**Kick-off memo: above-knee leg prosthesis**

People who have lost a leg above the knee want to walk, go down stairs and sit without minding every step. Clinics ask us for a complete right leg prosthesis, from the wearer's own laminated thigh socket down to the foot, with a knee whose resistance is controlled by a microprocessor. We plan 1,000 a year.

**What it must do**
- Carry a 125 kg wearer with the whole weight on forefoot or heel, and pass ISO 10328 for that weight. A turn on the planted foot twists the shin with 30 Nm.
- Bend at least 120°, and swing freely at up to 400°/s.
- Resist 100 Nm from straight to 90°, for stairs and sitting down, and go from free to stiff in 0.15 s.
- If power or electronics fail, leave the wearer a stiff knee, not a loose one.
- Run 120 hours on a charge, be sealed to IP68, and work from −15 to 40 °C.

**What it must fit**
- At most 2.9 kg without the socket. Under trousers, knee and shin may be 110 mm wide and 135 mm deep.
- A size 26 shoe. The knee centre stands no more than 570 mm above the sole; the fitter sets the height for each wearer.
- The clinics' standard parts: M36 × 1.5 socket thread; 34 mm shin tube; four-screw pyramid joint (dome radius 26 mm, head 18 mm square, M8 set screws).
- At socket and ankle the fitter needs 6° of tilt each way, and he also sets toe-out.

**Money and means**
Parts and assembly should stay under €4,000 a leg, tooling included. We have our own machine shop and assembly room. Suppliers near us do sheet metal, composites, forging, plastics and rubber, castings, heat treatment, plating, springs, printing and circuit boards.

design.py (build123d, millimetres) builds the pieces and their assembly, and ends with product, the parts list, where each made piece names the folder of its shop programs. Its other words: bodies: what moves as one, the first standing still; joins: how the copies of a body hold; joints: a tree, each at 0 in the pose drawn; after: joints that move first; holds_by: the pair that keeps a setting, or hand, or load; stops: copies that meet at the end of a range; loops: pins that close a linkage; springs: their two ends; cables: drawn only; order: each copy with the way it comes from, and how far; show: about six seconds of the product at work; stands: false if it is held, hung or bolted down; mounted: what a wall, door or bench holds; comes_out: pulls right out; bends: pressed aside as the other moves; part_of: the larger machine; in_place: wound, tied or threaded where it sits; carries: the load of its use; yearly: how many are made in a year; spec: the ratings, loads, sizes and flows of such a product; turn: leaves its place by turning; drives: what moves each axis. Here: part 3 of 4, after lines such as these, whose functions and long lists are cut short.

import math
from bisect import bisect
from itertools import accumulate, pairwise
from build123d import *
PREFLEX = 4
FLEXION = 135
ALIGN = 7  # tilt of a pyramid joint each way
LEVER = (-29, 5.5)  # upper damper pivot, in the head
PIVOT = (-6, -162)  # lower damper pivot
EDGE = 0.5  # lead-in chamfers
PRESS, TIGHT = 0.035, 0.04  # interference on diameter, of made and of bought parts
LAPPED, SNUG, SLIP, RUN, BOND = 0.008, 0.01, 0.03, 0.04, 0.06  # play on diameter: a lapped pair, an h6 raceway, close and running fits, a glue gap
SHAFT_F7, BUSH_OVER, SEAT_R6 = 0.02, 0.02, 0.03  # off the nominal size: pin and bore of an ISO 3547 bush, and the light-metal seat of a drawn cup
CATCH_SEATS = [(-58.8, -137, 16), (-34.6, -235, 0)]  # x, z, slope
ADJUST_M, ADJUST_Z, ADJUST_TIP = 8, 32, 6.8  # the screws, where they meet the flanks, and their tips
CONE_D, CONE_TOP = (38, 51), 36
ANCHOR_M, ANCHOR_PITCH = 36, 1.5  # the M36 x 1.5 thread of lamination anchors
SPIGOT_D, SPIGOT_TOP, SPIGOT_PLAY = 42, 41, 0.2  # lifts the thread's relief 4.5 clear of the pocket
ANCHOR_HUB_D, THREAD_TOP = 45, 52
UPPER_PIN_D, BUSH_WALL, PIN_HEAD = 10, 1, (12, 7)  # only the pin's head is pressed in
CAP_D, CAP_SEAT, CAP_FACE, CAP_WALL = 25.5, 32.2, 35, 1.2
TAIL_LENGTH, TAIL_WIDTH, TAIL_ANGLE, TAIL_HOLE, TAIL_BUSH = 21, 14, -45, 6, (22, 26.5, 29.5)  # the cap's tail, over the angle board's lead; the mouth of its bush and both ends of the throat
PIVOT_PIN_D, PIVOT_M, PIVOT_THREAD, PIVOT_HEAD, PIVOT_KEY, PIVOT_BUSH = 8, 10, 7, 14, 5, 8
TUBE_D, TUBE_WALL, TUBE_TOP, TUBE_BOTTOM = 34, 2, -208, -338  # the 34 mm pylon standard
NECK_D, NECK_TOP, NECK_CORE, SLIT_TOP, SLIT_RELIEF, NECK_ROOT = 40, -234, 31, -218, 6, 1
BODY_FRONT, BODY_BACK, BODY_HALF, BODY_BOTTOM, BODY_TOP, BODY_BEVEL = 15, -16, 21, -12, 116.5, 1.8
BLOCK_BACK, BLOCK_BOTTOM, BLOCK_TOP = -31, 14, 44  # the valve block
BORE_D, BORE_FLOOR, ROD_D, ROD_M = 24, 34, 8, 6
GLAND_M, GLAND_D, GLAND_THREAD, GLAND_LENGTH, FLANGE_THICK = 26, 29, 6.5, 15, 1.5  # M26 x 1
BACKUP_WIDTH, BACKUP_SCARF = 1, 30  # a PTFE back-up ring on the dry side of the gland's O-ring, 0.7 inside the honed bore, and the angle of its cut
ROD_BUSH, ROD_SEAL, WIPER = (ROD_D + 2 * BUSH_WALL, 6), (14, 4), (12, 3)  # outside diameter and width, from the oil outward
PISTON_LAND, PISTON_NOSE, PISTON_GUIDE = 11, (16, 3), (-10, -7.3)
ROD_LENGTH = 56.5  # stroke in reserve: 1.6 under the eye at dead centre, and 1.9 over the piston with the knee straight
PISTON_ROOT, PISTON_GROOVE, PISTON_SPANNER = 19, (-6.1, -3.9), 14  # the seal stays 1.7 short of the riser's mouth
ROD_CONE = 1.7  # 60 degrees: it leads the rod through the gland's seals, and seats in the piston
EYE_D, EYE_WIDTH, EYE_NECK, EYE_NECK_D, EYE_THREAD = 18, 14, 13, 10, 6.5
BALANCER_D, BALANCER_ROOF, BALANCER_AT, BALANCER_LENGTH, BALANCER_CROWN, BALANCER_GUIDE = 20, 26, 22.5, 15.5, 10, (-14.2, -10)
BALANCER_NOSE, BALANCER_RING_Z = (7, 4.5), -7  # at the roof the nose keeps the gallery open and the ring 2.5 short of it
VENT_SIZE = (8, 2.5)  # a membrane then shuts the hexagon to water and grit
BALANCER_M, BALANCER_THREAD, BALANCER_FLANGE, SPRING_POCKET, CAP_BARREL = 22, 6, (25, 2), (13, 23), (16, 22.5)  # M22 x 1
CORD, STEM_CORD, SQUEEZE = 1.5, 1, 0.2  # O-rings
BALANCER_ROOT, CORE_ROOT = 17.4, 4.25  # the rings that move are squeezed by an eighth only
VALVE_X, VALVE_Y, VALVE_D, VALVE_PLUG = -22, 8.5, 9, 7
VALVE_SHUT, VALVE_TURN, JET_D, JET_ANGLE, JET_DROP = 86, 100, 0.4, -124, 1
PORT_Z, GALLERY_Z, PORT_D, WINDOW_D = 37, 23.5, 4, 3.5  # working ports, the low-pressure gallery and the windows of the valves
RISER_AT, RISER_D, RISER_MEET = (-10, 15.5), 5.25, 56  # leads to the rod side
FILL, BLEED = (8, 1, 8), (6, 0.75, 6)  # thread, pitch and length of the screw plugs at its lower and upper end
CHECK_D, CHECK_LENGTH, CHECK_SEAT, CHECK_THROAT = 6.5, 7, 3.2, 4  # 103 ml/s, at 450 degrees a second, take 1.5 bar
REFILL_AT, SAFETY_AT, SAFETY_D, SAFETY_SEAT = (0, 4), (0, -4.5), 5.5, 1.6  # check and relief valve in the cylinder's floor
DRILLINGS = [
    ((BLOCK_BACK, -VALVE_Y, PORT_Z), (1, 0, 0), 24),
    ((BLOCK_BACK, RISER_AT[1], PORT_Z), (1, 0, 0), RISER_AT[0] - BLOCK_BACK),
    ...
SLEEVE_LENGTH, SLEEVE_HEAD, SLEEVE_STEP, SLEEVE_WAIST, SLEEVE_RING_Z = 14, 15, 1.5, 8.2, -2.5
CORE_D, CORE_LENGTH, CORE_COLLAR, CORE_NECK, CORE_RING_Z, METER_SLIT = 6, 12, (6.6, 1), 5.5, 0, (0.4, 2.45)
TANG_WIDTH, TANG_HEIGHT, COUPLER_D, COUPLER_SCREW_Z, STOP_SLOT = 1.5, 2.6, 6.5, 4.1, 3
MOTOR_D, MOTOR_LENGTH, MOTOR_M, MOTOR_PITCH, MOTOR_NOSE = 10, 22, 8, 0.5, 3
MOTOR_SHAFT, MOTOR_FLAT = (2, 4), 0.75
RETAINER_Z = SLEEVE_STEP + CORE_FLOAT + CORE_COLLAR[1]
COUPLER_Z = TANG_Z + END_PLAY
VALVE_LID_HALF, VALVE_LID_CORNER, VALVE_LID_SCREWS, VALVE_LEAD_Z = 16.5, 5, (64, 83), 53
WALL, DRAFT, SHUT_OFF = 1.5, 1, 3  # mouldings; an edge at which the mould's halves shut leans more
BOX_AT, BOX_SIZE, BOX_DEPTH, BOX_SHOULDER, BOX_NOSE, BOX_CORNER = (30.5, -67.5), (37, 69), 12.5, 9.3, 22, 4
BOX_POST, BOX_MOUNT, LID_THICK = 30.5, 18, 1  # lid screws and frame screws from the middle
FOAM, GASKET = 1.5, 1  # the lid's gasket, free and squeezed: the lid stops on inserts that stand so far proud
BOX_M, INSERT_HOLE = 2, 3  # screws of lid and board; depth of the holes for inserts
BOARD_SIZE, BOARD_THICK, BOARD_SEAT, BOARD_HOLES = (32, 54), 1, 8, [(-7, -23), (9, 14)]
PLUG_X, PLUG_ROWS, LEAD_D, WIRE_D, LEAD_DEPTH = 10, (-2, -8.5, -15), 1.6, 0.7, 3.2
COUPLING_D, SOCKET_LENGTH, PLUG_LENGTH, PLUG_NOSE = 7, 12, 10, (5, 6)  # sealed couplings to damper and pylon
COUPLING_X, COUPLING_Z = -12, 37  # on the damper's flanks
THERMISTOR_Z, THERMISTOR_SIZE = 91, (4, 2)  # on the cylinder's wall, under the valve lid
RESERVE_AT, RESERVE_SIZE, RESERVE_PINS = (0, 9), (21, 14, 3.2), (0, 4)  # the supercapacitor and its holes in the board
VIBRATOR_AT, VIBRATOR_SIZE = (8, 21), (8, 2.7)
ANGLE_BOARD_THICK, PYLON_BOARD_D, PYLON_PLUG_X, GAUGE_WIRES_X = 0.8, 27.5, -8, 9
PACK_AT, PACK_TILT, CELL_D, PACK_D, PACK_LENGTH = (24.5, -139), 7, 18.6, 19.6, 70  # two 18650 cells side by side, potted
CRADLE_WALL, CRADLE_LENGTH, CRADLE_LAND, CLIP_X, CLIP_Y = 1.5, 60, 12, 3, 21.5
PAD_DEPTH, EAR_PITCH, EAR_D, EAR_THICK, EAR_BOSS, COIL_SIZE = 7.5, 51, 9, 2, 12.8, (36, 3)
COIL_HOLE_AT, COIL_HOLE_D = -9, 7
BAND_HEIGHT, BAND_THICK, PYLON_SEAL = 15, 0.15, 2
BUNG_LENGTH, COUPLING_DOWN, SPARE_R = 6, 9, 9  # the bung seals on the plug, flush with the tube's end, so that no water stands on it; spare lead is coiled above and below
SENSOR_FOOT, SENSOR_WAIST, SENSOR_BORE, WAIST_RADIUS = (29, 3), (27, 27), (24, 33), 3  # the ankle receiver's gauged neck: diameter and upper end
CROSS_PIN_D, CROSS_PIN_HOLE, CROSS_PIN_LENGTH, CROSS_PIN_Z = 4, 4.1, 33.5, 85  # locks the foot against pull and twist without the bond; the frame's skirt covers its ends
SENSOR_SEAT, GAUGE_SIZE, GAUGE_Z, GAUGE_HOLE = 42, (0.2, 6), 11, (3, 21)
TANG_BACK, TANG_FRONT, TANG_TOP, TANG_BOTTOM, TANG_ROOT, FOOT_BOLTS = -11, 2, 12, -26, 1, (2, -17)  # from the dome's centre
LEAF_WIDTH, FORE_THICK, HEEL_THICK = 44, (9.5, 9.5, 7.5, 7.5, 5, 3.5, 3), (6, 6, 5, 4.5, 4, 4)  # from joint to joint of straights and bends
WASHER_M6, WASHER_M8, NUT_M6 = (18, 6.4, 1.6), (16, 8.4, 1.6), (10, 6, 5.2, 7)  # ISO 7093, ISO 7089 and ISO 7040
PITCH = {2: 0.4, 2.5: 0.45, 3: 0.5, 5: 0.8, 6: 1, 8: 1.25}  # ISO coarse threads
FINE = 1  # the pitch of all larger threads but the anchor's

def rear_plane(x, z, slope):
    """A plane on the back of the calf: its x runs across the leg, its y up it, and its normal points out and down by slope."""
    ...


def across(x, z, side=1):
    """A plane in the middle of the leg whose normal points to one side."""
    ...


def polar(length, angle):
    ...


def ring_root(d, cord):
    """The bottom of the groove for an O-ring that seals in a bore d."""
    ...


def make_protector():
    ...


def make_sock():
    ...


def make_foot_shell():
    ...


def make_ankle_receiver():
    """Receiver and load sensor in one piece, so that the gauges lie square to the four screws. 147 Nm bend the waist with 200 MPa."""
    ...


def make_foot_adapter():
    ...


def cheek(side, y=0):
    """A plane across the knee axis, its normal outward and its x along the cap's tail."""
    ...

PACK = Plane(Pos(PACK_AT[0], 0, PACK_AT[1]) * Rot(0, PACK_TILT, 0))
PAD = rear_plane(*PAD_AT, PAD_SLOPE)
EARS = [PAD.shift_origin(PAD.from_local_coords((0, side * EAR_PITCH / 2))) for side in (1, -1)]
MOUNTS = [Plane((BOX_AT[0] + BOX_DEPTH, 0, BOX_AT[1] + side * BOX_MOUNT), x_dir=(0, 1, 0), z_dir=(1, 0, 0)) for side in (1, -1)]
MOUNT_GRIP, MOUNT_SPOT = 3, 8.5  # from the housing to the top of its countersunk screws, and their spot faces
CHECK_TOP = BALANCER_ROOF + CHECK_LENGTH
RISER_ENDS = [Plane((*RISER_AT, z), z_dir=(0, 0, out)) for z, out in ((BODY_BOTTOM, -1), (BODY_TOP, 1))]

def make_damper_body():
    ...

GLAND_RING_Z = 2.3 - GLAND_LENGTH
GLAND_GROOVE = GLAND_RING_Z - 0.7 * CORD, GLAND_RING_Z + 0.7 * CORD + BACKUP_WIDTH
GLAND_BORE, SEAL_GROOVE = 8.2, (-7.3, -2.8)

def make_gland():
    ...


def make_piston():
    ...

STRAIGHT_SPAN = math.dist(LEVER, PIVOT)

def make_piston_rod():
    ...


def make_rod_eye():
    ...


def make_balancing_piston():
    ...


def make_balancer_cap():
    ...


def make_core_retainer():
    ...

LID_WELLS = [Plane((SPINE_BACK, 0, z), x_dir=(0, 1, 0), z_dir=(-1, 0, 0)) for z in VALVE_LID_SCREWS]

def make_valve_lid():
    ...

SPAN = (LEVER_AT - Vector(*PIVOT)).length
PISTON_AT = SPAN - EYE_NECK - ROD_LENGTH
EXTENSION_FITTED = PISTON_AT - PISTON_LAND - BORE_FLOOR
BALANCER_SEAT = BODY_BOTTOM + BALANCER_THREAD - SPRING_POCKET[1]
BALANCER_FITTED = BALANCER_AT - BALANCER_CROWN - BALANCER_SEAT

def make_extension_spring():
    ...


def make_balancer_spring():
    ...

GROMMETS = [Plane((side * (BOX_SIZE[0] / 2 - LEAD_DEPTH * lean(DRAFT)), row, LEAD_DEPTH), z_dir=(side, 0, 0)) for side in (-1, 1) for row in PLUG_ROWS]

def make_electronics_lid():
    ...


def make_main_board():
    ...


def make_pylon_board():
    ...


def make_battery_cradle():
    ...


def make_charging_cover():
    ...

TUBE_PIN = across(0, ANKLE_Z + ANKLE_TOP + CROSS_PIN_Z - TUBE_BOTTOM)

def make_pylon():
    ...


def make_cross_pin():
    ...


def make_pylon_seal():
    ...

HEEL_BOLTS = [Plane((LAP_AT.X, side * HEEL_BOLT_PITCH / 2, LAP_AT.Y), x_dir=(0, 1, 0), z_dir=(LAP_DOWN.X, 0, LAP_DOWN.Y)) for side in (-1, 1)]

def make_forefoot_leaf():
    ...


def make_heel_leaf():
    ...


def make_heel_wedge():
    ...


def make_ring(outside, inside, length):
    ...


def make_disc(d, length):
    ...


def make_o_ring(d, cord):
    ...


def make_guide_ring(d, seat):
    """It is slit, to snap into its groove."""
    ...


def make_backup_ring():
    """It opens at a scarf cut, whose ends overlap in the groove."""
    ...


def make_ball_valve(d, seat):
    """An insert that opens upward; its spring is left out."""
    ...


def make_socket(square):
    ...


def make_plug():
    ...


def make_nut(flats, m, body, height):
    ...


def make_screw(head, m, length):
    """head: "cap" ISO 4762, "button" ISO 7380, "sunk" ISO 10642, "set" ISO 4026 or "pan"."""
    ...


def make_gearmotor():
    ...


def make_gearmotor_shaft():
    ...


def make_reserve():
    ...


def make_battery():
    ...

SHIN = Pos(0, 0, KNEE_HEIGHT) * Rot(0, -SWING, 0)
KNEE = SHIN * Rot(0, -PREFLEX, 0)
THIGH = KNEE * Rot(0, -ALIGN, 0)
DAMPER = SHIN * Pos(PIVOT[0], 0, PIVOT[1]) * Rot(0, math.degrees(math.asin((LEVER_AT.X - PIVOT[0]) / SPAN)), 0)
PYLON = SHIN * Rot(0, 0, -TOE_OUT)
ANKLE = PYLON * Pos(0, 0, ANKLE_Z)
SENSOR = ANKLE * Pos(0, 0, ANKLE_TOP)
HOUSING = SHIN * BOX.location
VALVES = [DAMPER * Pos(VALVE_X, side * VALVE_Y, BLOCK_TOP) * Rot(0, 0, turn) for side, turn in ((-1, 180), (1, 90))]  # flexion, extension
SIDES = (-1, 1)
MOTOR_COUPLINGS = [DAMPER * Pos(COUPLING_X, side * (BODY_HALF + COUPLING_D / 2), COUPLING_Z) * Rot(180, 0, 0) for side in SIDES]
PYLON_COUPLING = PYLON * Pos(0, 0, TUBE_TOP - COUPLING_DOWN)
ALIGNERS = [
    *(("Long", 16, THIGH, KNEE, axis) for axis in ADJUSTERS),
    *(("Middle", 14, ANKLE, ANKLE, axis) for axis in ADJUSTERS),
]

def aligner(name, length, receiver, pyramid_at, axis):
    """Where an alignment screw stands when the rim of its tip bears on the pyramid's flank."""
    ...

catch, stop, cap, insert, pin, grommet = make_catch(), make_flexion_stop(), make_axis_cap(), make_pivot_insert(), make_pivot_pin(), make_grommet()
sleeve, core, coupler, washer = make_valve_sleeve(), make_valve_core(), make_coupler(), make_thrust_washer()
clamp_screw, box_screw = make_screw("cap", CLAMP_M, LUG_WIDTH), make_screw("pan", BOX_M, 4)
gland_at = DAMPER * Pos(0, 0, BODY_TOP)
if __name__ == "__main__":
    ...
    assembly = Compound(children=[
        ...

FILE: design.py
        HOUSING * Pos(0, 0, -GASKET) * make_electronics_lid(),  # Electronics lid-1
        HOUSING * Pos(0, 0, BOARD_SEAT) * Rot(0, 180, 0) * make_main_board(),  # Main board-1
        HOUSING * Pos(*VIBRATOR_AT, -GASKET) * make_disc(*VIBRATOR_SIZE),  # Vibrator-1
        HOUSING * Pos(*RESERVE_AT, -GASKET) * make_reserve(),  # Reserve capacitor-1
        *[HOUSING * hole.location * grommet for hole in GROMMETS],  # Grommet
        *[HOUSING * Pos(*at, BOARD_SEAT - BOARD_THICK) * Rot(180, 0, 0) * box_screw for at in BOARD_HOLES],  # Board screw
        *[HOUSING * Pos(0, side * BOX_POST, -GASKET - LID_THICK) * Rot(180, 0, 0) * box_screw for side in SIDES],  # Lid screw
        *[HOUSING * Pos(*at, BOARD_SEAT) * Rot(180, 0, 0) * make_ring(BOX_M + 1, BOX_M, -3) for at in BOARD_HOLES],  # Board insert
        *[HOUSING * Pos(0, side * BOX_POST, -GASKET) * Rot(180, 0, 0) * make_ring(BOX_M + 1, BOX_M, -4) for side in SIDES],  # Lid insert
        *[SHIN * mount.location * make_ring(4, 3, -3) for mount in MOUNTS],  # Housing insert
        *[SHIN * mount.offset(MOUNT_GRIP).location * make_screw("sunk", 3, 6) for mount in MOUNTS],  # Housing screw
        SHIN * PACK.location * make_battery_cradle(),  # Battery cradle-1
        SHIN * PACK.location * make_battery(),  # Battery-1
        SHIN * PAD.location * make_charging_cover(),  # Charging cover-1
        SHIN * PAD.offset(-WALL - COIL_SIZE[1]).location * make_disc(*COIL_SIZE),  # Charging coil-1
        *[SHIN * ear.offset(EAR_THICK - PAD_DEPTH).location * make_screw("button", 3, 6) for ear in EARS],  # Cover screw
        SHIN * PAD.location * Pos(0, COIL_HOLE_AT, -EAR_BOSS - 1) * make_ring(COIL_HOLE_D + 0.2, LEAD_D, 6),  # Coil lead bush-1
        SHIN * make_protector(),  # Protector-1
        *[SHIN * rear_plane(*seat).location * catch for seat in CATCH_SEATS],  # Catch
        DAMPER * make_damper_body(),  # Damper body-1
        *[DAMPER * across(0, 0, side).offset(BODY_HALF - PIVOT_BUSH).location * make_ring(PIVOT_PIN_D + 2 * BUSH_WALL + TIGHT, PIVOT_PIN_D + BUSH_OVER, PIVOT_BUSH) for side in SIDES],  # Pivot bush
        *[DAMPER * Plane(at, z_dir=along).location * make_disc(PORT_D + SNUG, PORT_D) for at, along, _ in DRILLINGS],  # Port plug
        DAMPER * RISER_ENDS[0].location * make_screw("set", FILL[0], FILL[2]),  # Fill screw-1
        DAMPER * RISER_ENDS[1].location * make_screw("set", BLEED[0], BLEED[2]),  # Bleed screw-1
        *[DAMPER * Pos(VALVE_X, side * VALVE_Y, BLOCK_BOTTOM) * make_disc(VALVE_D + SNUG, VALVE_PLUG) for side in SIDES],  # Valve plug
        *[DAMPER * Pos(*at, BALANCER_ROOF) * make_ball_valve(CHECK_D, CHECK_SEAT) for at in (REFILL_AT, RISER_AT)],  # Check valve
        DAMPER * Pos(*SAFETY_AT, CHECK_TOP) * Rot(180, 0, 0) * make_ball_valve(SAFETY_D, SAFETY_SEAT),  # Relief valve-1
        DAMPER * Pos(0, 0, BALANCER_AT) * make_balancing_piston(),  # Balancing piston-1
        DAMPER * Pos(0, 0, BALANCER_AT + BALANCER_RING_Z) * make_o_ring(BALANCER_ROOT, CORD),  # Balancer O-ring-1
        DAMPER * Pos(0, 0, BALANCER_AT + BALANCER_GUIDE[0]) * make_guide_ring(BALANCER_D, BALANCER_GUIDE),  # Balancer guide ring-1
        DAMPER * Pos(0, 0, BALANCER_SEAT) * make_balancer_spring(),  # Balancer spring-1
        DAMPER * Pos(0, 0, BODY_BOTTOM) * make_balancer_cap(),  # Balancer cap-1
        DAMPER * Pos(0, 0, BODY_BOTTOM - CAP_BARREL[1]) * make_disc(VENT_SIZE[0] - 2 * BOND, VENT_SIZE[1]),  # Membrane vent-1
        DAMPER * Pos(0, 0, BORE_FLOOR) * make_extension_spring(),  # Extension spring-1
        DAMPER * Pos(0, 0, PISTON_AT) * make_piston(),  # Piston-1
        DAMPER * Pos(0, 0, PISTON_AT + PISTON_GROOVE[0] + 0.3) * make_ring(BORE_D, PISTON_ROOT - 0.8, PISTON_GROOVE[1] - PISTON_GROOVE[0] - 0.6),  # Piston seal-1
        DAMPER * Pos(0, 0, PISTON_AT + PISTON_GUIDE[0]) * make_guide_ring(BORE_D, PISTON_GUIDE),  # Piston guide ring-1
        DAMPER * Pos(0, 0, PISTON_AT) * make_piston_rod(),  # Piston rod-1
        DAMPER * Pos(0, 0, SPAN) * make_rod_eye(),  # Rod eye-1
        DAMPER * across(0, SPAN).offset(-6).location * make_ring(UPPER_PIN_D + 2 * BUSH_WALL + TIGHT, UPPER_PIN_D + BUSH_OVER, 12),  # Eye bush-1
        gland_at * make_gland(),  # Gland-1
        gland_at * Pos(0, 0, GLAND_RING_Z) * make_o_ring(ring_root(BORE_D, CORD), CORD),  # Gland O-ring-1
        gland_at * Pos(0, 0, GLAND_GROOVE[1] - BACKUP_WIDTH) * make_backup_ring(),  # Gland back-up ring-1
        gland_at * Pos(0, 0, -GLAND_LENGTH) * make_ring(ROD_BUSH[0] + TIGHT, ROD_D + BUSH_OVER, ROD_BUSH[1]),  # Rod bush-1
        gland_at * Pos(0, 0, SEAL_GROOVE[1] - ROD_SEAL[1]) * make_ring(ROD_SEAL[0] + 0.8, ROD_D - RUN, ROD_SEAL[1]),  # Rod seal-1

        gland_at * Pos(0, 0, FLANGE_THICK - WIPER[1]) * make_ring(WIPER[0], ROD_D - RUN, WIPER[1]),  # Wiper-1
        *[valve * sleeve for valve in VALVES],  # Valve sleeve
        *[valve * Pos(0, 0, SLEEVE_RING_Z) * make_o_ring(ring_root(VALVE_D, STEM_CORD), STEM_CORD) for valve in VALVES],  # Sleeve O-ring
        *[valve * core for valve in VALVES],  # Valve core
        *[valve * Pos(0, 0, CORE_RING_Z) * make_o_ring(CORE_ROOT, STEM_CORD) for valve in VALVES],  # Stem O-ring
        *[valve * Pos(0, 0, RETAINER_Z) * make_core_retainer() for valve in VALVES],  # Core retainer
        *[valve * Pos(0, 0, COUPLER_Z) * coupler for valve in VALVES],  # Coupler
        *[valve * Pos(MOTOR_FLAT + 4, 0, COUPLER_Z + COUPLER_SCREW_Z) * Rot(0, 90, 0) * make_screw("set", 2, 4) for valve in VALVES],  # Coupler screw
        *[valve * Pos(0, 0, SLEEVE_HEAD) * make_gearmotor() for valve in VALVES],  # Gearmotor
        *[valve * Pos(0, 0, SLEEVE_HEAD) * make_gearmotor_shaft() for valve in VALVES],  # Gearmotor shaft
        DAMPER * Pos(BODY_BACK, VALVE_Y, THERMISTOR_Z) * Rot(0, -90, 0) * make_disc(*THERMISTOR_SIZE),  # Oil thermistor-1
        DAMPER * make_valve_lid(),  # Valve lid-1
        *[DAMPER * well.offset(WALL).location * make_screw("button", 2.5, 8) for well in LID_WELLS],  # Valve lid screw
        PYLON * Pos(0, 0, TUBE_BOTTOM) * make_pylon(),  # Pylon-1
        PYLON * Pos(0, 0, TUBE_BOTTOM) * TUBE_PIN.location * make_cross_pin(),  # Cross pin-1
        PYLON * Pos(0, 0, TUBE_BOTTOM + 1) * make_ring(TUBE_D + 2 * BAND_THICK, TUBE_D + RUN, BAND_HEIGHT),  # Yellow band-1
        PYLON * Pos(0, 0, TUBE_TOP - BUNG_LENGTH) * make_ring(TUBE_D - 2 * TUBE_WALL + 1.5, COUPLING_D - 2 * EDGE, BUNG_LENGTH),  # Pylon bung-1
        PYLON_COUPLING * make_socket(square=False),  # Pylon socket-1
        PYLON_COUPLING * make_plug(),  # Pylon plug-1
        *[place * make_socket(square=True) for place in MOTOR_COUPLINGS],  # Motor socket
        *[place * make_plug() for place in MOTOR_COUPLINGS],  # Motor plug
        SENSOR * make_pylon_seal(),  # Pylon seal-1
        SENSOR * Pos(0, 0, GAUGE_Z) * make_ring(SENSOR_WAIST[0] + 2 * GAUGE_SIZE[0], SENSOR_WAIST[0] + RUN, GAUGE_SIZE[1]),  # Strain gauges-1
        SENSOR * across(0, GAUGE_HOLE[1]).offset(SENSOR_BORE[0] / 2 - EDGE).location * make_ring(GAUGE_HOLE[0] + 0.2, 2, 2.5),  # Gauge lead bush-1
        SENSOR * Pos(0, 0, SENSOR_SEAT) * make_pylon_board(),  # Pylon board-1
        ANKLE * make_ankle_receiver(),  # Ankle receiver-1
        ANKLE * make_foot_adapter(),  # Foot adapter-1
        PYLON * make_forefoot_leaf(),  # Forefoot leaf-1
        PYLON * make_heel_leaf(),  # Heel leaf-1
        PYLON * make_heel_wedge(),  # Heel wedge-1
        *[ANKLE * Pos(TANG_BACK - FORE_THICK[0], 0, z) * Rot(0, -90, 0) * make_ring(*WASHER_M8) for z in FOOT_BOLTS],  # Foot washer
        *[ANKLE * Pos(TANG_BACK - FORE_THICK[0] - WASHER_M8[2], 0, z) * Rot(0, -90, 0) * make_screw("cap", 8, 25) for z in FOOT_BOLTS],  # Foot bolt
        *[PYLON * bolt.offset(HEEL_THICK[0] + WASHER_M6[2]).location * make_screw("button", 6, 25) for bolt in HEEL_BOLTS],  # Heel screw
        *[PYLON * bolt.offset(z).location * make_ring(*WASHER_M6) for z in (HEEL_THICK[0], -FORE_THICK[2] - WASHER_M6[2]) for bolt in HEEL_BOLTS],  # Heel washer
        *[PYLON * bolt.offset(-FORE_THICK[2] - WASHER_M6[2]).location * Rot(180, 0, 0) * make_nut(*NUT_M6) for bolt in HEEL_BOLTS],  # Heel nut
        PYLON * make_foot_shell(),  # Foot shell-1
        PYLON * make_sock(),  # Sock-1
    ])


# ---- The product
def at(frame, x=0, y=0, z=0):
    return list((frame * Pos(x, y, z)).position)


def way(frame, x=0, y=0, z=0):
    return list(((frame * Pos(x, y, z)).position - frame.position).normalized())


def made(name, material, finish, *threads):
    return {name: {"folder": name.lower().replace(" ", "_"), "material": material, "finish": finish, **({"threads": list(threads)} if threads else {})}}


def thread(male, d, z0, z1, pitch=FINE):
    return {"male": male, "d": d, "pitch": pitch, "from": [0, 0, z0], "to": [0, 0, z1]}


def unit(name, material, finish, grams, **more):
    return {"bought": name, "material": material, "finish": finish, "grams": grams, **more}


def screw(name):
    return {"bought": name, "material": "stainless steel 316", "finish": "stainless steel"}


def copies(*names, count=1):
    return [f"{name}-{k + 1}" for name in names for k in range(count)]


def put(names, frame=None, direction=(0, 0, 1), travel=30):
    step = {"put": [names] if isinstance(names, str) else names}
    return step if frame is None else {**step, "from": way(frame, *direction), "travel": travel}


def led(name, frame, *moves):
    """A step along several straight moves, from the piece's place outward."""
    return {"put": [name], "path": [list(Vector(way(frame, *move)) * Vector(move).length) for move in moves]}


def both_sides(name, frame, travel=30):
    return [put(f"{name}-{k + 1}", frame, (0, side, 0), travel) for k, side in enumerate(SIDES)]


def lead(finish, *points, d=LEAD_D):
    """A cable through (body, frame, point, direction)."""
    return {"d": d, "finish": finish, "through": [[body, at(frame, *point), way(frame, *direction)] for body, frame, point, direction in points]}


def from_plug(side, row):
    """From a plug on the main board out through the grommet."""
    return [("shin", HOUSING, (side * x, PLUG_ROWS[row], LEAD_DEPTH), (side, 0, 0)) for x in (PLUG_X, BOX_SIZE[0] / 2 + 1.5)]


def clipped(side):
    """Down a rib of the battery's cradle."""
    return [("shin", SHIN * PACK.location, (CLIP_X, side * CLIP_Y, -end * CRADLE_LENGTH / 2), (0, 0, -1)) for end in SIDES]


def valve_leads(side, row, coupling):
    """From the main board to the coupling, with slack at the lower pivot; and from there under the lid to the motor."""
    return lead(
        "black rubber",
        *from_plug(side, row),
        ("shin", SHIN, (25, side * 27, BOX_AT[1] + PLUG_ROWS[row] - 2), (-1, side * 0.3, -0.4)),
        ("shin", SHIN, (8, side * 31, -120), (-0.1, 0, -1)),
        ("damper", DAMPER, (-4, side * 26, COUPLING_Z - 16.5), (-1, 0, 0)),
        ("damper", coupling, (0, 0, PLUG_LENGTH), (0, 0, -1)),
    ), lead(
        "black rubber",
        ("damper", coupling, (0, 0, -SOCKET_LENGTH), (0, 0, -1)),
        *(("damper", DAMPER, (BODY_BACK - 0.9, side * y, VALVE_LEAD_Z), (0, -side, 0)) for y in (VALVE_LID_HALF + 4, VALVE_LID_HALF - 2)),
        ("damper", DAMPER, (BODY_BACK - 1.4, side * (VALVE_Y + 4), BLOCK_TOP + SLEEVE_HEAD + 3), (0, 0, 1)),
    )


def thermistor_wire(finish, side):
    """To the terminals on the end of the extension valve's motor."""
    ends = ((BODY_BACK - THERMISTOR_SIZE[1] / 2, THERMISTOR_Z - THERMISTOR_SIZE[0] / 2), (VALVE_X + MOTOR_D / 4, BLOCK_TOP + SLEEVE_HEAD + MOTOR_LENGTH))
    return lead(finish, *(("damper", DAMPER, (x, VALVE_Y + side * WIRE_D, z), (0, 0, -1)) for x, z in ends), d=WIRE_D)


def spare(top, fall, quarters):
    """A loose coil of lead in the pylon, from a height over its coupling, that falls so far in each quarter turn."""
    return [("pylon", PYLON_COUPLING, tuple(polar(SPARE_R, 90 * k) + Vector(0, 0, top - k * fall)), tuple(polar(1.6 * SPARE_R, 90 * k + 90) - Vector(0, 0, fall))) for k in range(quarters)]


def battery_wire(finish, place):
    """From its own pin of the plug, through the grommet beside the other two, to the pack."""
    row, apart = PLUG_ROWS[2], polar(0.6 * WIRE_D, 180 + 120 * place)
    return lead(
        finish,
        ("shin", HOUSING, (place - PLUG_X, row - 1.3, BOARD_SEAT - BOARD_THICK - EDGE), (0, 0, -1)),
        *(("shin", HOUSING, (-x, row + apart.X, LEAD_DEPTH + apart.Y), (-1, 0, 0)) for x in (PLUG_X + 5, BOX_SIZE[0] / 2 + 1.5)),
        ("shin", SHIN, (31 - place, -25, -92), (-0.2, 0, -1)),
        ("shin", SHIN * PACK.location, (-4 * place, 4 - CELL_D, PACK_LENGTH / 2), (0, 0.6, -1)),
        d=WIRE_D,
    )


def lid_wires(x, y, height):
    """The two wires from a part on the lid to the main board."""
    return [lead(f"{colour} rubber", *(("shin", HOUSING, (x, y + 0.6 * side, z), (0, 0, 1)) for z in (height - GASKET, BOARD_SEAT - BOARD_THICK)), d=WIRE_D) for colour, side in (("red", 1), ("black", -1))]


ALU, STAINLESS, HARD_STAINLESS = "aluminium 7075-T6", "stainless steel 303", "stainless steel 420"
TITANIUM = "titanium grade 2"  # the socket receiver is sized for it: 147 Nm give 64 MPa in the thread's relief
HARD_TITANIUM = "titanium grade 5"  # bears the set screws on the pyramids' flanks
GREY, DARK, CHAMPAGNE, RUBBER = "#404347 plastic", "#2e2f33 plastic", "#b9b08a anodised aluminium", "black rubber"
GEARMOTOR = "DC gear motor 10 mm, 36:1, 3 V 0.3 W, with magnetic encoder"
FOOT_SPRINGS = "prosthetic foot spring module, carbon-epoxy laminate, size 26, for 125 kg: forefoot and heel leaf"
ALIGNER_COPIES = [f"{name} alignment screw-{[row[0] for row in ALIGNERS[: k + 1]].count(name)}" for k, (name, *_) in enumerate(ALIGNERS)]
ALIGNER_JOINTS = [f"{end} {place} screw" for end in ("socket", "ankle") for place in ("front", "inner", "rear", "outer")]
BACK_OFF = [360, 1440, 2700, 1440, 1440, 1440, 1440, 1440]  # degrees that each is undone before its joint is tilted
VALVE_NAMES = ("flexion valve", "extension valve")
WEARER = 125 * 9.81  # newtons

product = {
    "name": "Above-knee prosthesis with a hydraulic microprocessor knee",
    "yearly": 1000,
    "pieces": {
        **made("Socket anchor", "stainless steel 316", "stainless steel", thread(False, ANCHOR_M, SPIGOT_TOP + SPIGOT_PLAY, THREAD_TOP, ANCHOR_PITCH)),
        **made("Socket receiver", TITANIUM, "titanium", thread(True, ANCHOR_M, SPIGOT_TOP, THREAD_TOP, ANCHOR_PITCH)),
        **made("Knee pyramid", HARD_TITANIUM, "titanium"),
        **made("Knee head", ALU, "aluminium"),
        **made("Flexion stop", "acetal (POM)", DARK),
        **made("Knee shaft", "bearing steel 100Cr6", "chrome"),
        **made("Magnet cup", "aluminium 6061-T6", "aluminium"),
        **made("Upper pin", HARD_STAINLESS, "stainless steel"),
        **made("Frame", "aluminium A356", "black paint"),  # heat-treated to T6 before it is machined
        **made("Thrust washer", "PTFE", "white plastic"),
        **made("Axis cap", "ABS", DARK),
        **made("Angle board", "FR4", "green plastic"),
        **made("Bumper", "TPU", RUBBER),  # 95 Shore A
        **made("Pivot insert", ALU, "dark grey anodised aluminium", thread(False, PIVOT_M, 0, -PIVOT_THREAD - 1.5 * FINE)),
        **made("Pivot pin", HARD_STAINLESS, "stainless steel", thread(True, PIVOT_M, 0, -PIVOT_THREAD)),
        **made("Clamp collar", ALU, "dark grey anodised aluminium"),
        **made("Electronics housing", "PC-ABS", DARK),
        **made("Electronics lid", "stainless steel 316", "stainless steel"),
        **made("Lid gasket", "foam", RUBBER),  # closed-cell silicone sponge
        **made("Grommet", "silicone", RUBBER),
        **made("Main board", "FR4", "green plastic"),
        **made("Battery cradle", "rubber EPDM", RUBBER),
        **made("Charging cover", "PC-ABS", DARK),
        **made("Protector", "rubber EPDM", GREY),
        **made("Catch", "aluminium 6061-T6", "aluminium"),
        **made("Damper body", ALU, CHAMPAGNE, thread(False, GLAND_M, BODY_TOP, BODY_TOP - GLAND_THREAD - 1.5 * FINE), thread(False, BALANCER_M, BODY_BOTTOM, BODY_BOTTOM + BALANCER_THREAD + 1.5 * FINE)),
        **made("Balancing piston", ALU, "aluminium"),
        **made("Balancer spring", "stainless steel 304", "stainless steel"),
        **made("Balancer cap", ALU, "aluminium", thread(True, BALANCER_M, 0, BALANCER_THREAD)),
        **made("Extension spring", "spring steel", "steel"),
        **made("Piston", ALU, "aluminium", thread(False, ROD_M, -ROD_CONE, -PISTON_LAND - PISTON_NOSE[1])),
        **made("Piston rod", HARD_STAINLESS, "chrome", thread(True, ROD_M, -ROD_CONE, 1 - PISTON_LAND - PISTON_NOSE[1]), thread(True, ROD_M, ROD_LENGTH, ROD_LENGTH + EYE_THREAD)),
        **made("Rod eye", HARD_STAINLESS, "stainless steel", thread(False, ROD_M, -EYE_NECK, EYE_THREAD - EYE_NECK)),
        **made("Gland", ALU, "dark grey anodised aluminium", thread(True, GLAND_M, 0, -GLAND_THREAD)),
        **made("Valve sleeve", "phosphor bronze", "bronze"),
        **made("Valve core", HARD_STAINLESS, "stainless steel"),
        **made("Core retainer", "phosphor bronze", "bronze"),
        **made("Coupler", "brass C360", "brass"),
        **made("Valve lid", "PC-ABS", "#55565c plastic"),
        **made("Pylon", ALU, CHAMPAGNE),
        **made("Cross pin", "stainless steel 316", "stainless steel"),
        **made("Pylon seal", "rubber EPDM", RUBBER),
        **made("Pylon board", "FR4", "green plastic"),
        **made("Ankle receiver", HARD_TITANIUM, "titanium"),
        **made("Foot adapter", HARD_TITANIUM, "titanium"),
        **made("Heel wedge", "rubber NR", RUBBER),
        **made("Foot shell", "rubber EPDM", "#d9a981 plastic"),
        "Clamp screw": screw("ISO4762 M5x16"),
        **{f"{name} alignment screw": screw(f"ISO4026 M8x{length}") for name, length, *_ in ALIGNERS},
        "Stop screw": screw("ISO4762 M3x12"),
        "Rear stop screw": screw("ISO4762 M2x12"),
        "Shaft screw": screw("ISO4026 M5x10"),
        "Coupler screw": screw("ISO4026 M2x4"),
        "Board screw": screw("ISO7045 M2x4"),
        "Lid screw": screw("ISO7045 M2x4"),
        "Board insert": {"bought": "INSERT M2x3"},
        "Lid insert": {"bought": "INSERT M2x4"},
        "Housing insert": {"bought": "INSERT M3x3"},
        "Housing screw": screw("ISO10642 M3x6"),
        "Cover screw": screw("ISO7380 M3x6"),
        "Valve lid screw": screw("ISO7380 M2.5x8"),
        "Foot bolt": screw("ISO4762 M8x25"),
        "Foot washer": screw("ISO7089 M8"),
        "Heel screw": screw("ISO7380 M6x25"),
        "Heel washer": unit("large washer ISO 7093, 6.4 x 18 x 1.6", "stainless steel 316", "stainless steel", 2.8),
        "Heel nut": screw("ISO7040 M6"),
        "Forefoot leaf": unit(FOOT_SPRINGS, "carbon fibre", "#1b1c1e plastic", 125),
        "Heel leaf": unit(FOOT_SPRINGS, "carbon fibre", "#1b1c1e plastic", 46),
        "Magnet": {"bought": "MAGNET 6x2.5"},
        "Gland O-ring": {"bought": "ORING 21.6x1.5", "material": "rubber NBR"},
        "Balancer O-ring": {"bought": "ORING 17.4x1.5", "material": "rubber NBR"},
        "Knee O-ring": {"bought": "ORING 24x1.3", "material": "rubber NBR"},
        "Stem O-ring": {"bought": "ORING 4.25x1", "material": "rubber NBR"},
        "Sleeve O-ring": {"bought": "ORING 7.4x1", "material": "rubber NBR"},
        "Needle bearing": unit("drawn cup needle bearing HK1612, 16 x 22 x 12", "bearing steel 100Cr6", "steel", 12),
        "Pivot bush": unit("PTFE-lined plain bush 8 x 10 x 8", "phosphor bronze", "bronze", 1.7),
        "Eye bush": unit("PTFE-lined plain bush 10 x 12 x 12", "phosphor bronze", "bronze", 3),
        "Rod bush": unit("PTFE-lined plain bush 8 x 10 x 6", "phosphor bronze", "bronze", 1.3),
        "Piston guide ring": unit("slit guide ring 24 x 21 x 2.5, filled PTFE", "PTFE", "#8a6a3a plastic", 0.6, flexible=True),
        "Balancer guide ring": unit("slit guide ring 20 x 17 x 4, filled PTFE", "PTFE", "#8a6a3a plastic", 0.8, flexible=True),
        "Gland back-up ring": unit("scarf-cut back-up ring 24 x 21.6 x 1, PTFE", "PTFE", "white plastic", 0.2, flexible=True),
        "Membrane vent": unit("vent insert 8 x 2.5, ePTFE membrane in a polyamide ring, IP68", "PA6", DARK, 0.1),
        "Oil thermistor": unit("NTC thermistor 10k, epoxy-coated disc, to 150 C", "PA6", DARK, 0.05),
        "Port plug": unit("expander plug 4", STAINLESS, "stainless steel", 0.4),
        **{name: unit(f"taper screw plug M{m} x {pitch}, hexagon socket, with thread sealant", STAINLESS, "stainless steel", grams, threads=[thread(True, m, 0, -length, pitch)])
           for name, (m, pitch, length), grams in (("Fill screw", FILL, 2.6), ("Bleed screw", BLEED, 1.1))},
        "Valve plug": unit("expander plug 9", STAINLESS, "stainless steel", 3.3),
        "Check valve": unit("insert check valve 6.5, seat 3.2, opens at 0.1 bar", STAINLESS, "stainless steel", 1.1),
        "Relief valve": unit("insert pressure relief valve 5.5, opens at 160 bar", STAINLESS, "stainless steel", 0.8),
        "Piston seal": unit("piston seal 24 x 19 x 2, PTFE ring on an NBR energiser", "rubber NBR", "#8a6a3a plastic", 0.6),
        "Rod seal": unit("hydraulic lip seal 8 x 14 x 4", "rubber NBR", RUBBER, 0.5),
        "Wiper": unit("steel-cased rod wiper 8 x 12 x 3", "rubber NBR", RUBBER, 0.3),
        "Gearmotor": unit(GEARMOTOR, "steel", "steel", 10, threads=[thread(True, MOTOR_M, 0, -MOTOR_NOSE, MOTOR_PITCH)]),
        "Gearmotor shaft": unit(GEARMOTOR, "steel", "steel", 0.3),
        "Vibrator": unit("coin vibration motor 8 x 2.7, 3 V 0.2 W", "steel", "steel", 0.8),
        "Battery": unit("lithium-ion battery pack 1S2P 18650, 3.6 V 5200 mAh, with protection and thermistor, potted with its lead to IP68", "steel", "#2f62b5 plastic", 106),
        "Reserve capacitor": unit("flat supercapacitor 470 mF 5.5 V, 45 milliohm", "PET", "aluminium", 1.5),
        **{f"{user} {half}": unit(f"sealed keyed push-pull {half}, {ways} ways, 1 A, IP68, moulded on its lead", "PA6", DARK, 0.8) for user, ways in (("Motor", 7), ("Pylon", 4)) for half in ("socket", "plug")},
        "Charging coil": unit("inductive charging receiver 5 V 5 W: coil, ferrite, rectifier and holding magnet, potted", "copper", "copper", 12),
        "Coil lead bush": unit("split rubber grommet for a 7 mm hole", "rubber EPDM", RUBBER, 0.3),
        "Angle lead bush": unit("rubber cable seal with flared mouths, for a 6 mm hole", "rubber EPDM", RUBBER, 0.3),
        "Pylon bung": unit("rubber cable seal for a 30 mm bore", "rubber EPDM", RUBBER, 5),
        "Gauge lead bush": unit("rubber grommet for a 3 mm hole", "rubber EPDM", RUBBER, 0.02),
        "Strain gauges": unit("foil strain gauges, three full bridges 1000 ohm", "PET", "#c8862a plastic", 0.2, flexible=True),
        "Yellow band": unit("self-adhesive film band, 15 wide", "PET", "#f2e01a plastic", 0.3, flexible=True),
        "Sock": unit("knitted sock, size 41", "fabric", "#0c1626 fabric", 22),
    },
    "bodies": {
        "head": copies("Knee pyramid", "Knee head", "Knee shaft", "Magnet cup", "Magnet", "Shaft screw", "Upper pin") + copies("Flexion stop", "Stop screw", "Rear stop screw", "Thrust washer", "Knee O-ring", count=2),
        "receiver": copies("Socket receiver"),
        "thigh": copies("Socket anchor", "Clamp screw"),
        "shin": [
            "Clamp screw-2",
            *copies("Frame", "Angle board", "Bumper", "Clamp collar", "Electronics housing", "Lid gasket", "Electronics lid", "Main board", "Vibrator", "Reserve capacitor"),
            *copies("Battery cradle", "Battery", "Charging cover", "Charging coil", "Coil lead bush", "Angle lead bush", "Protector"),
            *copies("Needle bearing", "Axis cap", "Pivot insert", "Pivot pin", "Board screw", "Lid screw", count=2),
            *copies("Grommet", count=len(GROMMETS)),
            *copies("Board insert", "Lid insert", "Housing insert", "Housing screw", "Cover screw", "Catch", count=2),
        ],
        "damper": [
            *copies("Damper body", "Balancer spring", "Balancer cap", "Extension spring", "Gland", "Gland O-ring", "Rod seal", "Wiper", "Valve lid", "Fill screw", "Bleed screw", "Relief valve"),
            *copies("Gland back-up ring", "Rod bush", "Membrane vent", "Oil thermistor"),
            *copies("Pivot bush", "Valve plug", "Check valve", "Valve sleeve", "Sleeve O-ring", "Core retainer", "Gearmotor", "Motor socket", "Motor plug", "Valve lid screw", count=2),
            *copies("Port plug", count=len(DRILLINGS)),
        ],
        "rod": copies("Piston", "Piston seal", "Piston guide ring", "Piston rod", "Rod eye", "Eye bush"),
        "balancer": copies("Balancing piston", "Balancer O-ring", "Balancer guide ring"),
        **{name: [f"{piece}-{k + 1}" for piece in ("Valve core", "Stem O-ring", "Coupler", "Coupler screw", "Gearmotor shaft")] for k, name in enumerate(VALVE_NAMES)},
        "pylon": copies("Pylon", "Cross pin", "Yellow band", "Pylon seal", "Strain gauges", "Gauge lead bush", "Pylon bung", "Pylon socket", "Pylon plug", "Pylon board", "Ankle receiver"),
        "foot": copies("Foot adapter", "Forefoot leaf", "Heel leaf", "Heel wedge", "Foot shell", "Sock") + copies("Foot bolt", "Foot washer", "Heel screw", "Heel nut", count=2) + copies("Heel washer", count=4),
        **{name: [copy] for name, copy in zip(ALIGNER_JOINTS, ALIGNER_COPIES)},
    },
    # Every metal thread but the socket's rotation also takes threadlocker, which seals it
    "joins": [
        ["Upper pin-1", "Knee head-1", "press"],
        ["Knee pyramid-1", "Knee head-1", "glue"],  # retaining compound takes up the stem's play; it cures on a mandrel through the shaft's bore
        ["Magnet cup-1", "Knee shaft-1", "glue"],
        ["Magnet-1", "Magnet cup-1", "glue"],
        *([copy, "Frame-1", "press"] for copy in copies("Needle bearing", count=2) + copies("Bumper")),
        *([copy, "Frame-1", "glue"] for copy in copies("Pivot insert", count=2)),  # epoxy, which adds no hoop stress to the casting
        *([copy, "Frame-1", "glue"] for copy in copies("Axis cap", count=2) + copies("Battery cradle")),  # caps and cradle in silicone that peels for service
        ["Angle board-1", "Axis cap-2", "glue"],
        ["Battery-1", "Battery cradle-1", "glue"],
        *([copy, "Electronics lid-1", "glue"] for copy in copies("Vibrator", "Reserve capacitor")),
        ["Charging coil-1", "Charging cover-1", "glue"],
        *([copy, "Electronics housing-1", "press"] for copy in copies("Board insert", "Lid insert", "Housing insert", count=2)),  # knurled and set hot
        ["Clamp collar-1", "Frame-1", "clamp"],
        *([copy, "Protector-1", "snap"] for copy in copies("Catch", count=2)),
        # Plugs and check valves slide in and are then expanded into their bores; they are drawn as set
        *([copy, "Damper body-1", "press"] for copy in copies("Pivot bush", "Valve plug", "Check valve", count=2) + copies("Relief valve") + copies("Port plug", count=len(DRILLINGS))),
        *([copy, "Damper body-1", "glue"] for copy in copies("Valve sleeve", count=2)),
        ["Valve lid-1", "Damper body-1", "glue"],  # screwed down on a bead of silicone that also seals its leads and screws
        *([copy, "Gland-1", "press"] for copy in copies("Wiper", "Rod bush")),
        *([f"Core retainer-{k}", f"Valve sleeve-{k}", "press"] for k in (1, 2)),
        ["Membrane vent-1", "Balancer cap-1", "glue"],
        ["Oil thermistor-1", "Damper body-1", "glue"],
        ["Eye bush-1", "Rod eye-1", "press"],
        *([copy, "Frame-1", "press"] for copy in copies("Coil lead bush", "Angle lead bush")),
        ["Pylon bung-1", "Pylon-1", "press"],
        ["Pylon plug-1", "Pylon bung-1", "press"],
        *([copy, "Damper body-1", "glue"] for copy in copies("Motor socket", count=2)),
        *([plug, plug.replace("plug", "socket"), "press"] for plug in copies("Motor plug", count=2) + copies("Pylon plug")),  # on their seals; the latches are left out
        ["Gauge lead bush-1", "Ankle receiver-1", "press"],
        ["Ankle receiver-1", "Pylon-1", "glue"],
        ["Cross pin-1", "Pylon-1", "glue"],  # set in the same epoxy, which seals its holes
        ["Yellow band-1", "Pylon-1", "glue"],
        ["Strain gauges-1", "Ankle receiver-1", "glue"],
        ["Pylon board-1", "Ankle receiver-1", "glue"],
        ["Heel wedge-1", "Heel leaf-1", "glue"],
    ],
    "joints": [
        # A pyramid turns only while its screws are undone; tightened, all four square it up and hold it
        {"name": "socket alignment", "type": "ball", "on": "head", "moves": "receiver", "at": at(KNEE), "axis": way(KNEE, z=1), "range": {"tilt": [-ALIGN, ALIGN], "lean": [-2 * ALIGN, 0], "turn": [-5, 5]},
         "after": dict(zip(ALIGNER_JOINTS[:4], BACK_OFF)), "holds_by": ["Long alignment screw-1", "Knee pyramid-1"]},
        {"name": "socket rotation", "type": "screw", "on": "receiver", "moves": "thigh", "at": at(THIGH, z=CONE_TOP), "axis": way(THIGH, z=1), "pitch": ANCHOR_PITCH,
         "range": [0, 360 * (THREAD_TOP - CONE_TOP) / ANCHOR_PITCH], "comes_out": True, "holds_by": ["Socket anchor-1", "Socket receiver-1"]},
        # The wearer moves the knee; what holds it is the oil behind the throttled valves
        {"name": "knee", "type": "hinge", "on": "head", "moves": "shin", "at": at(KNEE), "axis": [0, 1, 0], "range": [-PREFLEX, FLEXION - PREFLEX], "holds_by": "load"},
        {"name": "damper pivot", "type": "hinge", "on": "shin", "moves": "damper", "at": at(DAMPER), "axis": [0, 1, 0]},
        {"name": "piston", "type": "slide", "on": "damper", "moves": "rod", "at": at(DAMPER, z=PISTON_AT), "axis": way(DAMPER, z=1), "range": [math.hypot(*PIVOT) - math.hypot(*LEVER) - SPAN, STRAIGHT_SPAN - SPAN]},
        # Through the oil it follows the piston by a sixth of the stroke
        {"name": "balancer", "type": "slide", "on": "damper", "moves": "balancer", "at": at(DAMPER, z=BALANCER_AT), "axis": way(DAMPER, z=-1), "range": [BALANCER_AT - BALANCER_ROOF, BALANCER_AT - BALANCER_LENGTH - BODY_BOTTOM - BALANCER_THREAD], "holds_by": "load"},
        *({"name": name, "type": "hinge", "on": "damper", "moves": name, "at": at(valve), "axis": way(valve, z=1), "range": [0, VALVE_TURN]} for name, valve in zip(VALVE_NAMES, VALVES)),
        # The loosened clamp has no stop; the fitter turns it a few degrees, and the lead on its axis twists with it
        {"name": "toe-out", "type": "hinge", "on": "shin", "moves": "pylon", "at": at(SHIN, z=NECK_TOP), "axis": way(SHIN, z=-1), "holds_by": ["Frame-1", "Pylon-1"]},
        {"name": "ankle alignment", "type": "ball", "on": "pylon", "moves": "foot", "at": at(ANKLE), "axis": way(ANKLE, z=1), "range": {"tilt": [-ALIGN, ALIGN], "lean": [-ALIGN, ALIGN], "turn": [-5, 5]},
         "after": dict(zip(ALIGNER_JOINTS[4:], BACK_OFF[4:])), "holds_by": [ALIGNER_COPIES[4], "Foot adapter-1"]},
        *({"name": name, "type": "screw", "on": "receiver" if row[2] is THIGH else "pylon", "moves": name, "at": at(aligner(*row)), "axis": way(aligner(*row), z=1), "pitch": PITCH[ADJUST_M], "range": [0, turns + 4320], "comes_out": True}
          for name, row, turns in zip(ALIGNER_JOINTS, ALIGNERS, BACK_OFF)),
    ],
    "loops": [{"between": ["rod", "head"], "at": at(DAMPER, z=SPAN), "axis": [0, 1, 0]}],
    "stops": [
        {"joint": "knee", "at": -PREFLEX, "between": ["Knee head-1", "Bumper-1"]},
        {"joint": "knee", "at": FLEXION - PREFLEX, "between": ["Flexion stop-1", "Frame-1"]},
        *({"joint": name, "at": turn, "between": [f"Coupler screw-{k + 1}", f"Valve sleeve-{k + 1}"]} for k, name in enumerate(VALVE_NAMES) for turn in (0, VALVE_TURN)),
    ],
    "bends": [["Sock-1", copy] for copy in ALIGNER_COPIES[5:]],
    "springs": [
        {"copy": "Extension spring-1", "from": ["damper", at(DAMPER, z=BORE_FLOOR)], "to": ["rod", at(DAMPER, z=BORE_FLOOR + EXTENSION_FITTED)]},
        {"copy": "Balancer spring-1", "from": ["damper", at(DAMPER, z=BALANCER_SEAT)], "to": ["balancer", at(DAMPER, z=BALANCER_SEAT + BALANCER_FITTED)]},
    ],
    # The wearer swings the knee and the oil brakes it; the controller moves only the two valves
    # 0.6 mNm rated and 1.55 stalled, geared 36:1 at 80 %, against 11 mNm of seal and thrust friction: a valve shuts in 0.1 s
    "drives": [{"joint": name, "by": [f"Gearmotor-{k + 1}", f"Gearmotor shaft-{k + 1}"], "rated": 0.017, "peak": 0.045, "speed": 770, "brake": False} for k, name in enumerate(VALVE_NAMES)],
    # Rails: VBAT 3.6 V from the battery, 0.9 A at most, which the reserve capacitor backs up through a diode
    # +3V0, 60 mA, from the main board's regulator, never leaves the housing; VCHG 5 V, 1 A, from the charging coil
    # VSENS 3 V, 30 mA, from a second regulator, feeds the leads of J3 to J6; if one of them shorts it, +3V0 stands, and the processor takes the safe state and warns
    # Valve motors (0.35 A stalled) and their encoders: two DRV8837 and the processor, plugs J3 and J4, six cores each, by the couplings on the damper
    # Oil thermistor: a seventh core of J4, and that motor's ground. The knee warns at 70 C, and takes the safe state at 90 C
    # Knee angle: a lead soldered to the angle board, plug J5, four cores
    # Load, ankle moment and shear, and from them the knee moment: gauges to the pylon board, then the pylon's coupling and plug J6, four cores
    # Battery and thermistor: plug BT1, three cores. Charging coil: plug J2, two cores. Vibrator: transistor Q1, two wires
    # There is no stop button: the safe state is a stiffly damped knee, with the flexion valve run to its end stop, which needs no encoder
    # When VBAT falls to 3.2 V, the 0.28 C left in the reserve turn it there and open the extension valve (0.04 C each), and sound the warning
    # If the processor hangs, the watchdog resets it after 0.1 s, and while it is in reset three pull-ups drive the valves the same way
    "cables": [
        *valve_leads(-1, 0, MOTOR_COUPLINGS[0]),
        *valve_leads(1, 1, MOTOR_COUPLINGS[1]),
        *(thermistor_wire(f"{colour} rubber", side) for colour, side in zip(("black", "white"), SIDES)),
        lead("grey rubber", *from_plug(1, 0), ("shin", SHIN, (26, 25.5, -64), (-0.7, 0, 1)), ("shin", SHIN, (18, 24, -40), (-0.2, -0.1, 1)), ("shin", SHIN, (15, 20.5, -18.5), (0, 0, 1)),
             *(("shin", SHIN * cheek(1).location, (TAIL_LENGTH, 0, y), (0, 0, 1)) for y in (TAIL_BUSH[1], CAP_FACE - CAP_WALL - ANGLE_BOARD_THICK))),
        lead("grey rubber", *from_plug(1, 2), ("shin", SHIN, (32, 25, -92), (0, 0, -1)), *clipped(1), ("shin", SHIN, (-4, 16, -186), (-1, -0.3, -0.1)),
             ("shin", SHIN * PAD.location, (0, COIL_HOLE_AT, -EAR_BOSS - 2), (0, 0, 1)), ("shin", SHIN * PAD.location, (0, COIL_HOLE_AT, -WALL - COIL_SIZE[1]), (0, 0, 1))),
        lead("grey rubber", *from_plug(-1, 1), ("shin", SHIN, (28, -26.5, -86), (-0.1, 0, -1)), *clipped(-1), ("shin", SHIN, (13, -13, -190), (-0.5, 0.6, -1)),
             *spare(17, 0.5, 5), ("pylon", PYLON_COUPLING, (0, 0, PLUG_LENGTH), (0, 0, -1))),
        lead("grey rubber", ("pylon", PYLON_COUPLING, (0, 0, -SOCKET_LENGTH), (0, 0, -1)), *spare(-19, 2, 6), *(("pylon", SENSOR, (PYLON_PLUG_X, 0, z), (0, 0, -1)) for z in (CROSS_PIN_Z, SENSOR_SEAT + 5.3))),
        # The three cores of one round lead, drawn without the jacket on which the grommet seals
        *(battery_wire(f"{colour} rubber", place) for colour, place in (("red", 1), ("black", 0), ("white", -1))),
        *lid_wires(VIBRATOR_AT[0] + 2.5, VIBRATOR_AT[1] + 2, VIBRATOR_SIZE[1]),
        *lid_wires(*RESERVE_PINS, RESERVE_SIZE[2]),
        lead("red rubber", ("pylon", SENSOR, (0, SENSOR_WAIST[0] / 2 + 0.5, GAUGE_Z + 4), (0, 0.2, 1)), ("pylon", SENSOR, (0, SENSOR_BORE[0] / 2 + 1, GAUGE_HOLE[1]), (0, -1, 0)),
             ("pylon", SENSOR, (0, GAUGE_WIRES_X, GAUGE_HOLE[1] + 5), (0, 0, 1)), ("pylon", SENSOR, (GAUGE_WIRES_X, 0, SENSOR_SEAT), (0, 0, 1)), d=0.6),
    ],
    "order": [
        {"group": "balancer", "steps": [put("Balancing piston-1"), put("Balancer O-ring-1", DAMPER), put("Balancer guide ring-1", DAMPER, (0, 0, -1))]},
        {"group": "piston", "steps": [put("Piston-1"), put("Piston seal-1", DAMPER), put("Piston guide ring-1", DAMPER, (0, 0, -1))]},
        {"group": "gland", "steps": [put("Gland-1"), put("Gland back-up ring-1", DAMPER, (0, 0, -1)), put(["Gland O-ring-1", "Rod seal-1"], DAMPER, (0, 0, -1)), put("Rod bush-1", DAMPER, (0, 0, -1)), put("Wiper-1", DAMPER)]},
        {"group": "eye", "steps": [put("Rod eye-1"), put("Eye bush-1", DAMPER, (0, 1, 0))]},
        # The gland goes on over the rod's cone; both threads are tightened between the eye's cheeks and the piston's pin holes
        {"group": "rod", "steps": [put("Piston rod-1"), put("@eye", DAMPER), put("@gland", DAMPER, (0, 0, -1), 50), put("@piston", DAMPER, (0, 0, -1))]},
        *({"group": f"sleeve {k}", "steps": [put(f"Valve sleeve-{k}"), put(f"Sleeve O-ring-{k}", DAMPER, (0, 0, -1))]} for k in (1, 2)),
        *({"group": f"core {k}", "steps": [put(f"Valve core-{k}"), put(f"Stem O-ring-{k}", DAMPER, (0, 0, -1))]} for k in (1, 2)),
        *({"group": f"valve {k}", "steps": [put(f"@sleeve {k}"), put(f"@core {k}", DAMPER), put(f"Core retainer-{k}", DAMPER)]} for k in (1, 2)),
        *({"group": f"motor {k}", "steps": [put([f"Gearmotor-{k}", f"Gearmotor shaft-{k}"]), put(f"Coupler-{k}", DAMPER, (0, 0, -1))]} for k in (1, 2)),

        {"group": "damper", "steps": [
            put("Damper body-1"),
            put(copies("Check valve", count=2) + copies("Relief valve"), DAMPER, (0, 0, -1), 60),
            put(copies("Valve plug", count=2), DAMPER, (0, 0, -1), 45),
            *(put(f"Port plug-{k + 1}", DAMPER, tuple(-Vector(along))) for k, (_, along, _) in enumerate(DRILLINGS)),
            *both_sides("Pivot bush", DAMPER),
            *(put(f"@{name} {k}", DAMPER, travel=100) for name in ("valve", "motor") for k in (1, 2)),
            *(put(f"Coupler screw-{k + 1}", valve, (1, 0, 0)) for k, valve in enumerate(VALVES)),
            *(put(name, DAMPER, (0, 0, -1), 60) for name in ("@balancer", "Balancer spring-1", "Balancer cap-1")),
            *(put(name, DAMPER, travel=100) for name in ("Extension spring-1", "@rod")),
            # With the valves open and the balancer held, the damper is evacuated at the bleed port and takes 35 ml of oil at the fill port
            put("Fill screw-1", DAMPER, (0, 0, -1)),
            put("Bleed screw-1", DAMPER),
            put("Membrane vent-1", DAMPER, (0, 0, -1)),
            put("Oil thermistor-1", DAMPER, (-1, 0, 0)),
            *both_sides("Motor socket", DAMPER),
            put("Valve lid-1", DAMPER, (-1, 0, 0)),
            put(copies("Valve lid screw", count=2), DAMPER, (-1, 0, 0)),
        ]},
        {"group": "lid", "steps": [put("Electronics lid-1"), put(copies("Vibrator", "Reserve capacitor"), HOUSING)]},
        {"group": "electronics", "steps": [
            put("Electronics housing-1"),
            put(copies("Housing insert", count=2), HOUSING),
            *(put(names, HOUSING, (0, 0, -1)) for names in (copies("Board insert", "Lid insert", count=2), "Main board-1", copies("Board screw", count=2))),
            # Each grommet comes on its lead, whose crimped contacts pass the hole and are then clicked into their plug
            *(put(f"Grommet-{k + 1}", HOUSING * hole.location) for k, hole in enumerate(GROMMETS)),
        ]},
        {"group": "battery", "steps": [put("Battery cradle-1"), put("Battery-1", SHIN * PACK.location, (-1, 0, 0))]},
        {"group": "charger", "steps": [put("Charging cover-1"), put("Charging coil-1", SHIN * PAD.location, (0, 0, -1))]},
        *({"group": f"washer {k}", "steps": [put(f"Thrust washer-{k}"), put(f"Knee O-ring-{k}", SHIN, (0, 1, 0))]} for k in (1, 2)),
        {"group": "head", "steps": [
            put("Knee head-1"),
            put("Knee pyramid-1", KNEE, travel=40),
            *(put(copies(name, count=2), KNEE, (0, 0, -1)) for name in ("Flexion stop", "Stop screw", "Rear stop screw")),
            *(put(f"@washer {k + 1}", KNEE, (0, side, 0)) for k, side in enumerate(SIDES)),
        ]},
        {"group": "shaft", "steps": [put("Knee shaft-1"), put("Magnet cup-1", KNEE, (0, 1, 0)), put("Magnet-1", KNEE, (0, 1, 0))]},
        {"group": "angle sensor", "steps": [put("Axis cap-2"), put("Angle board-1", SHIN, (0, -1, 0))]},
        {"group": "bung", "steps": [put("Pylon bung-1"), put("Pylon plug-1", PYLON), put("Pylon socket-1", PYLON, (0, 0, -1))]},
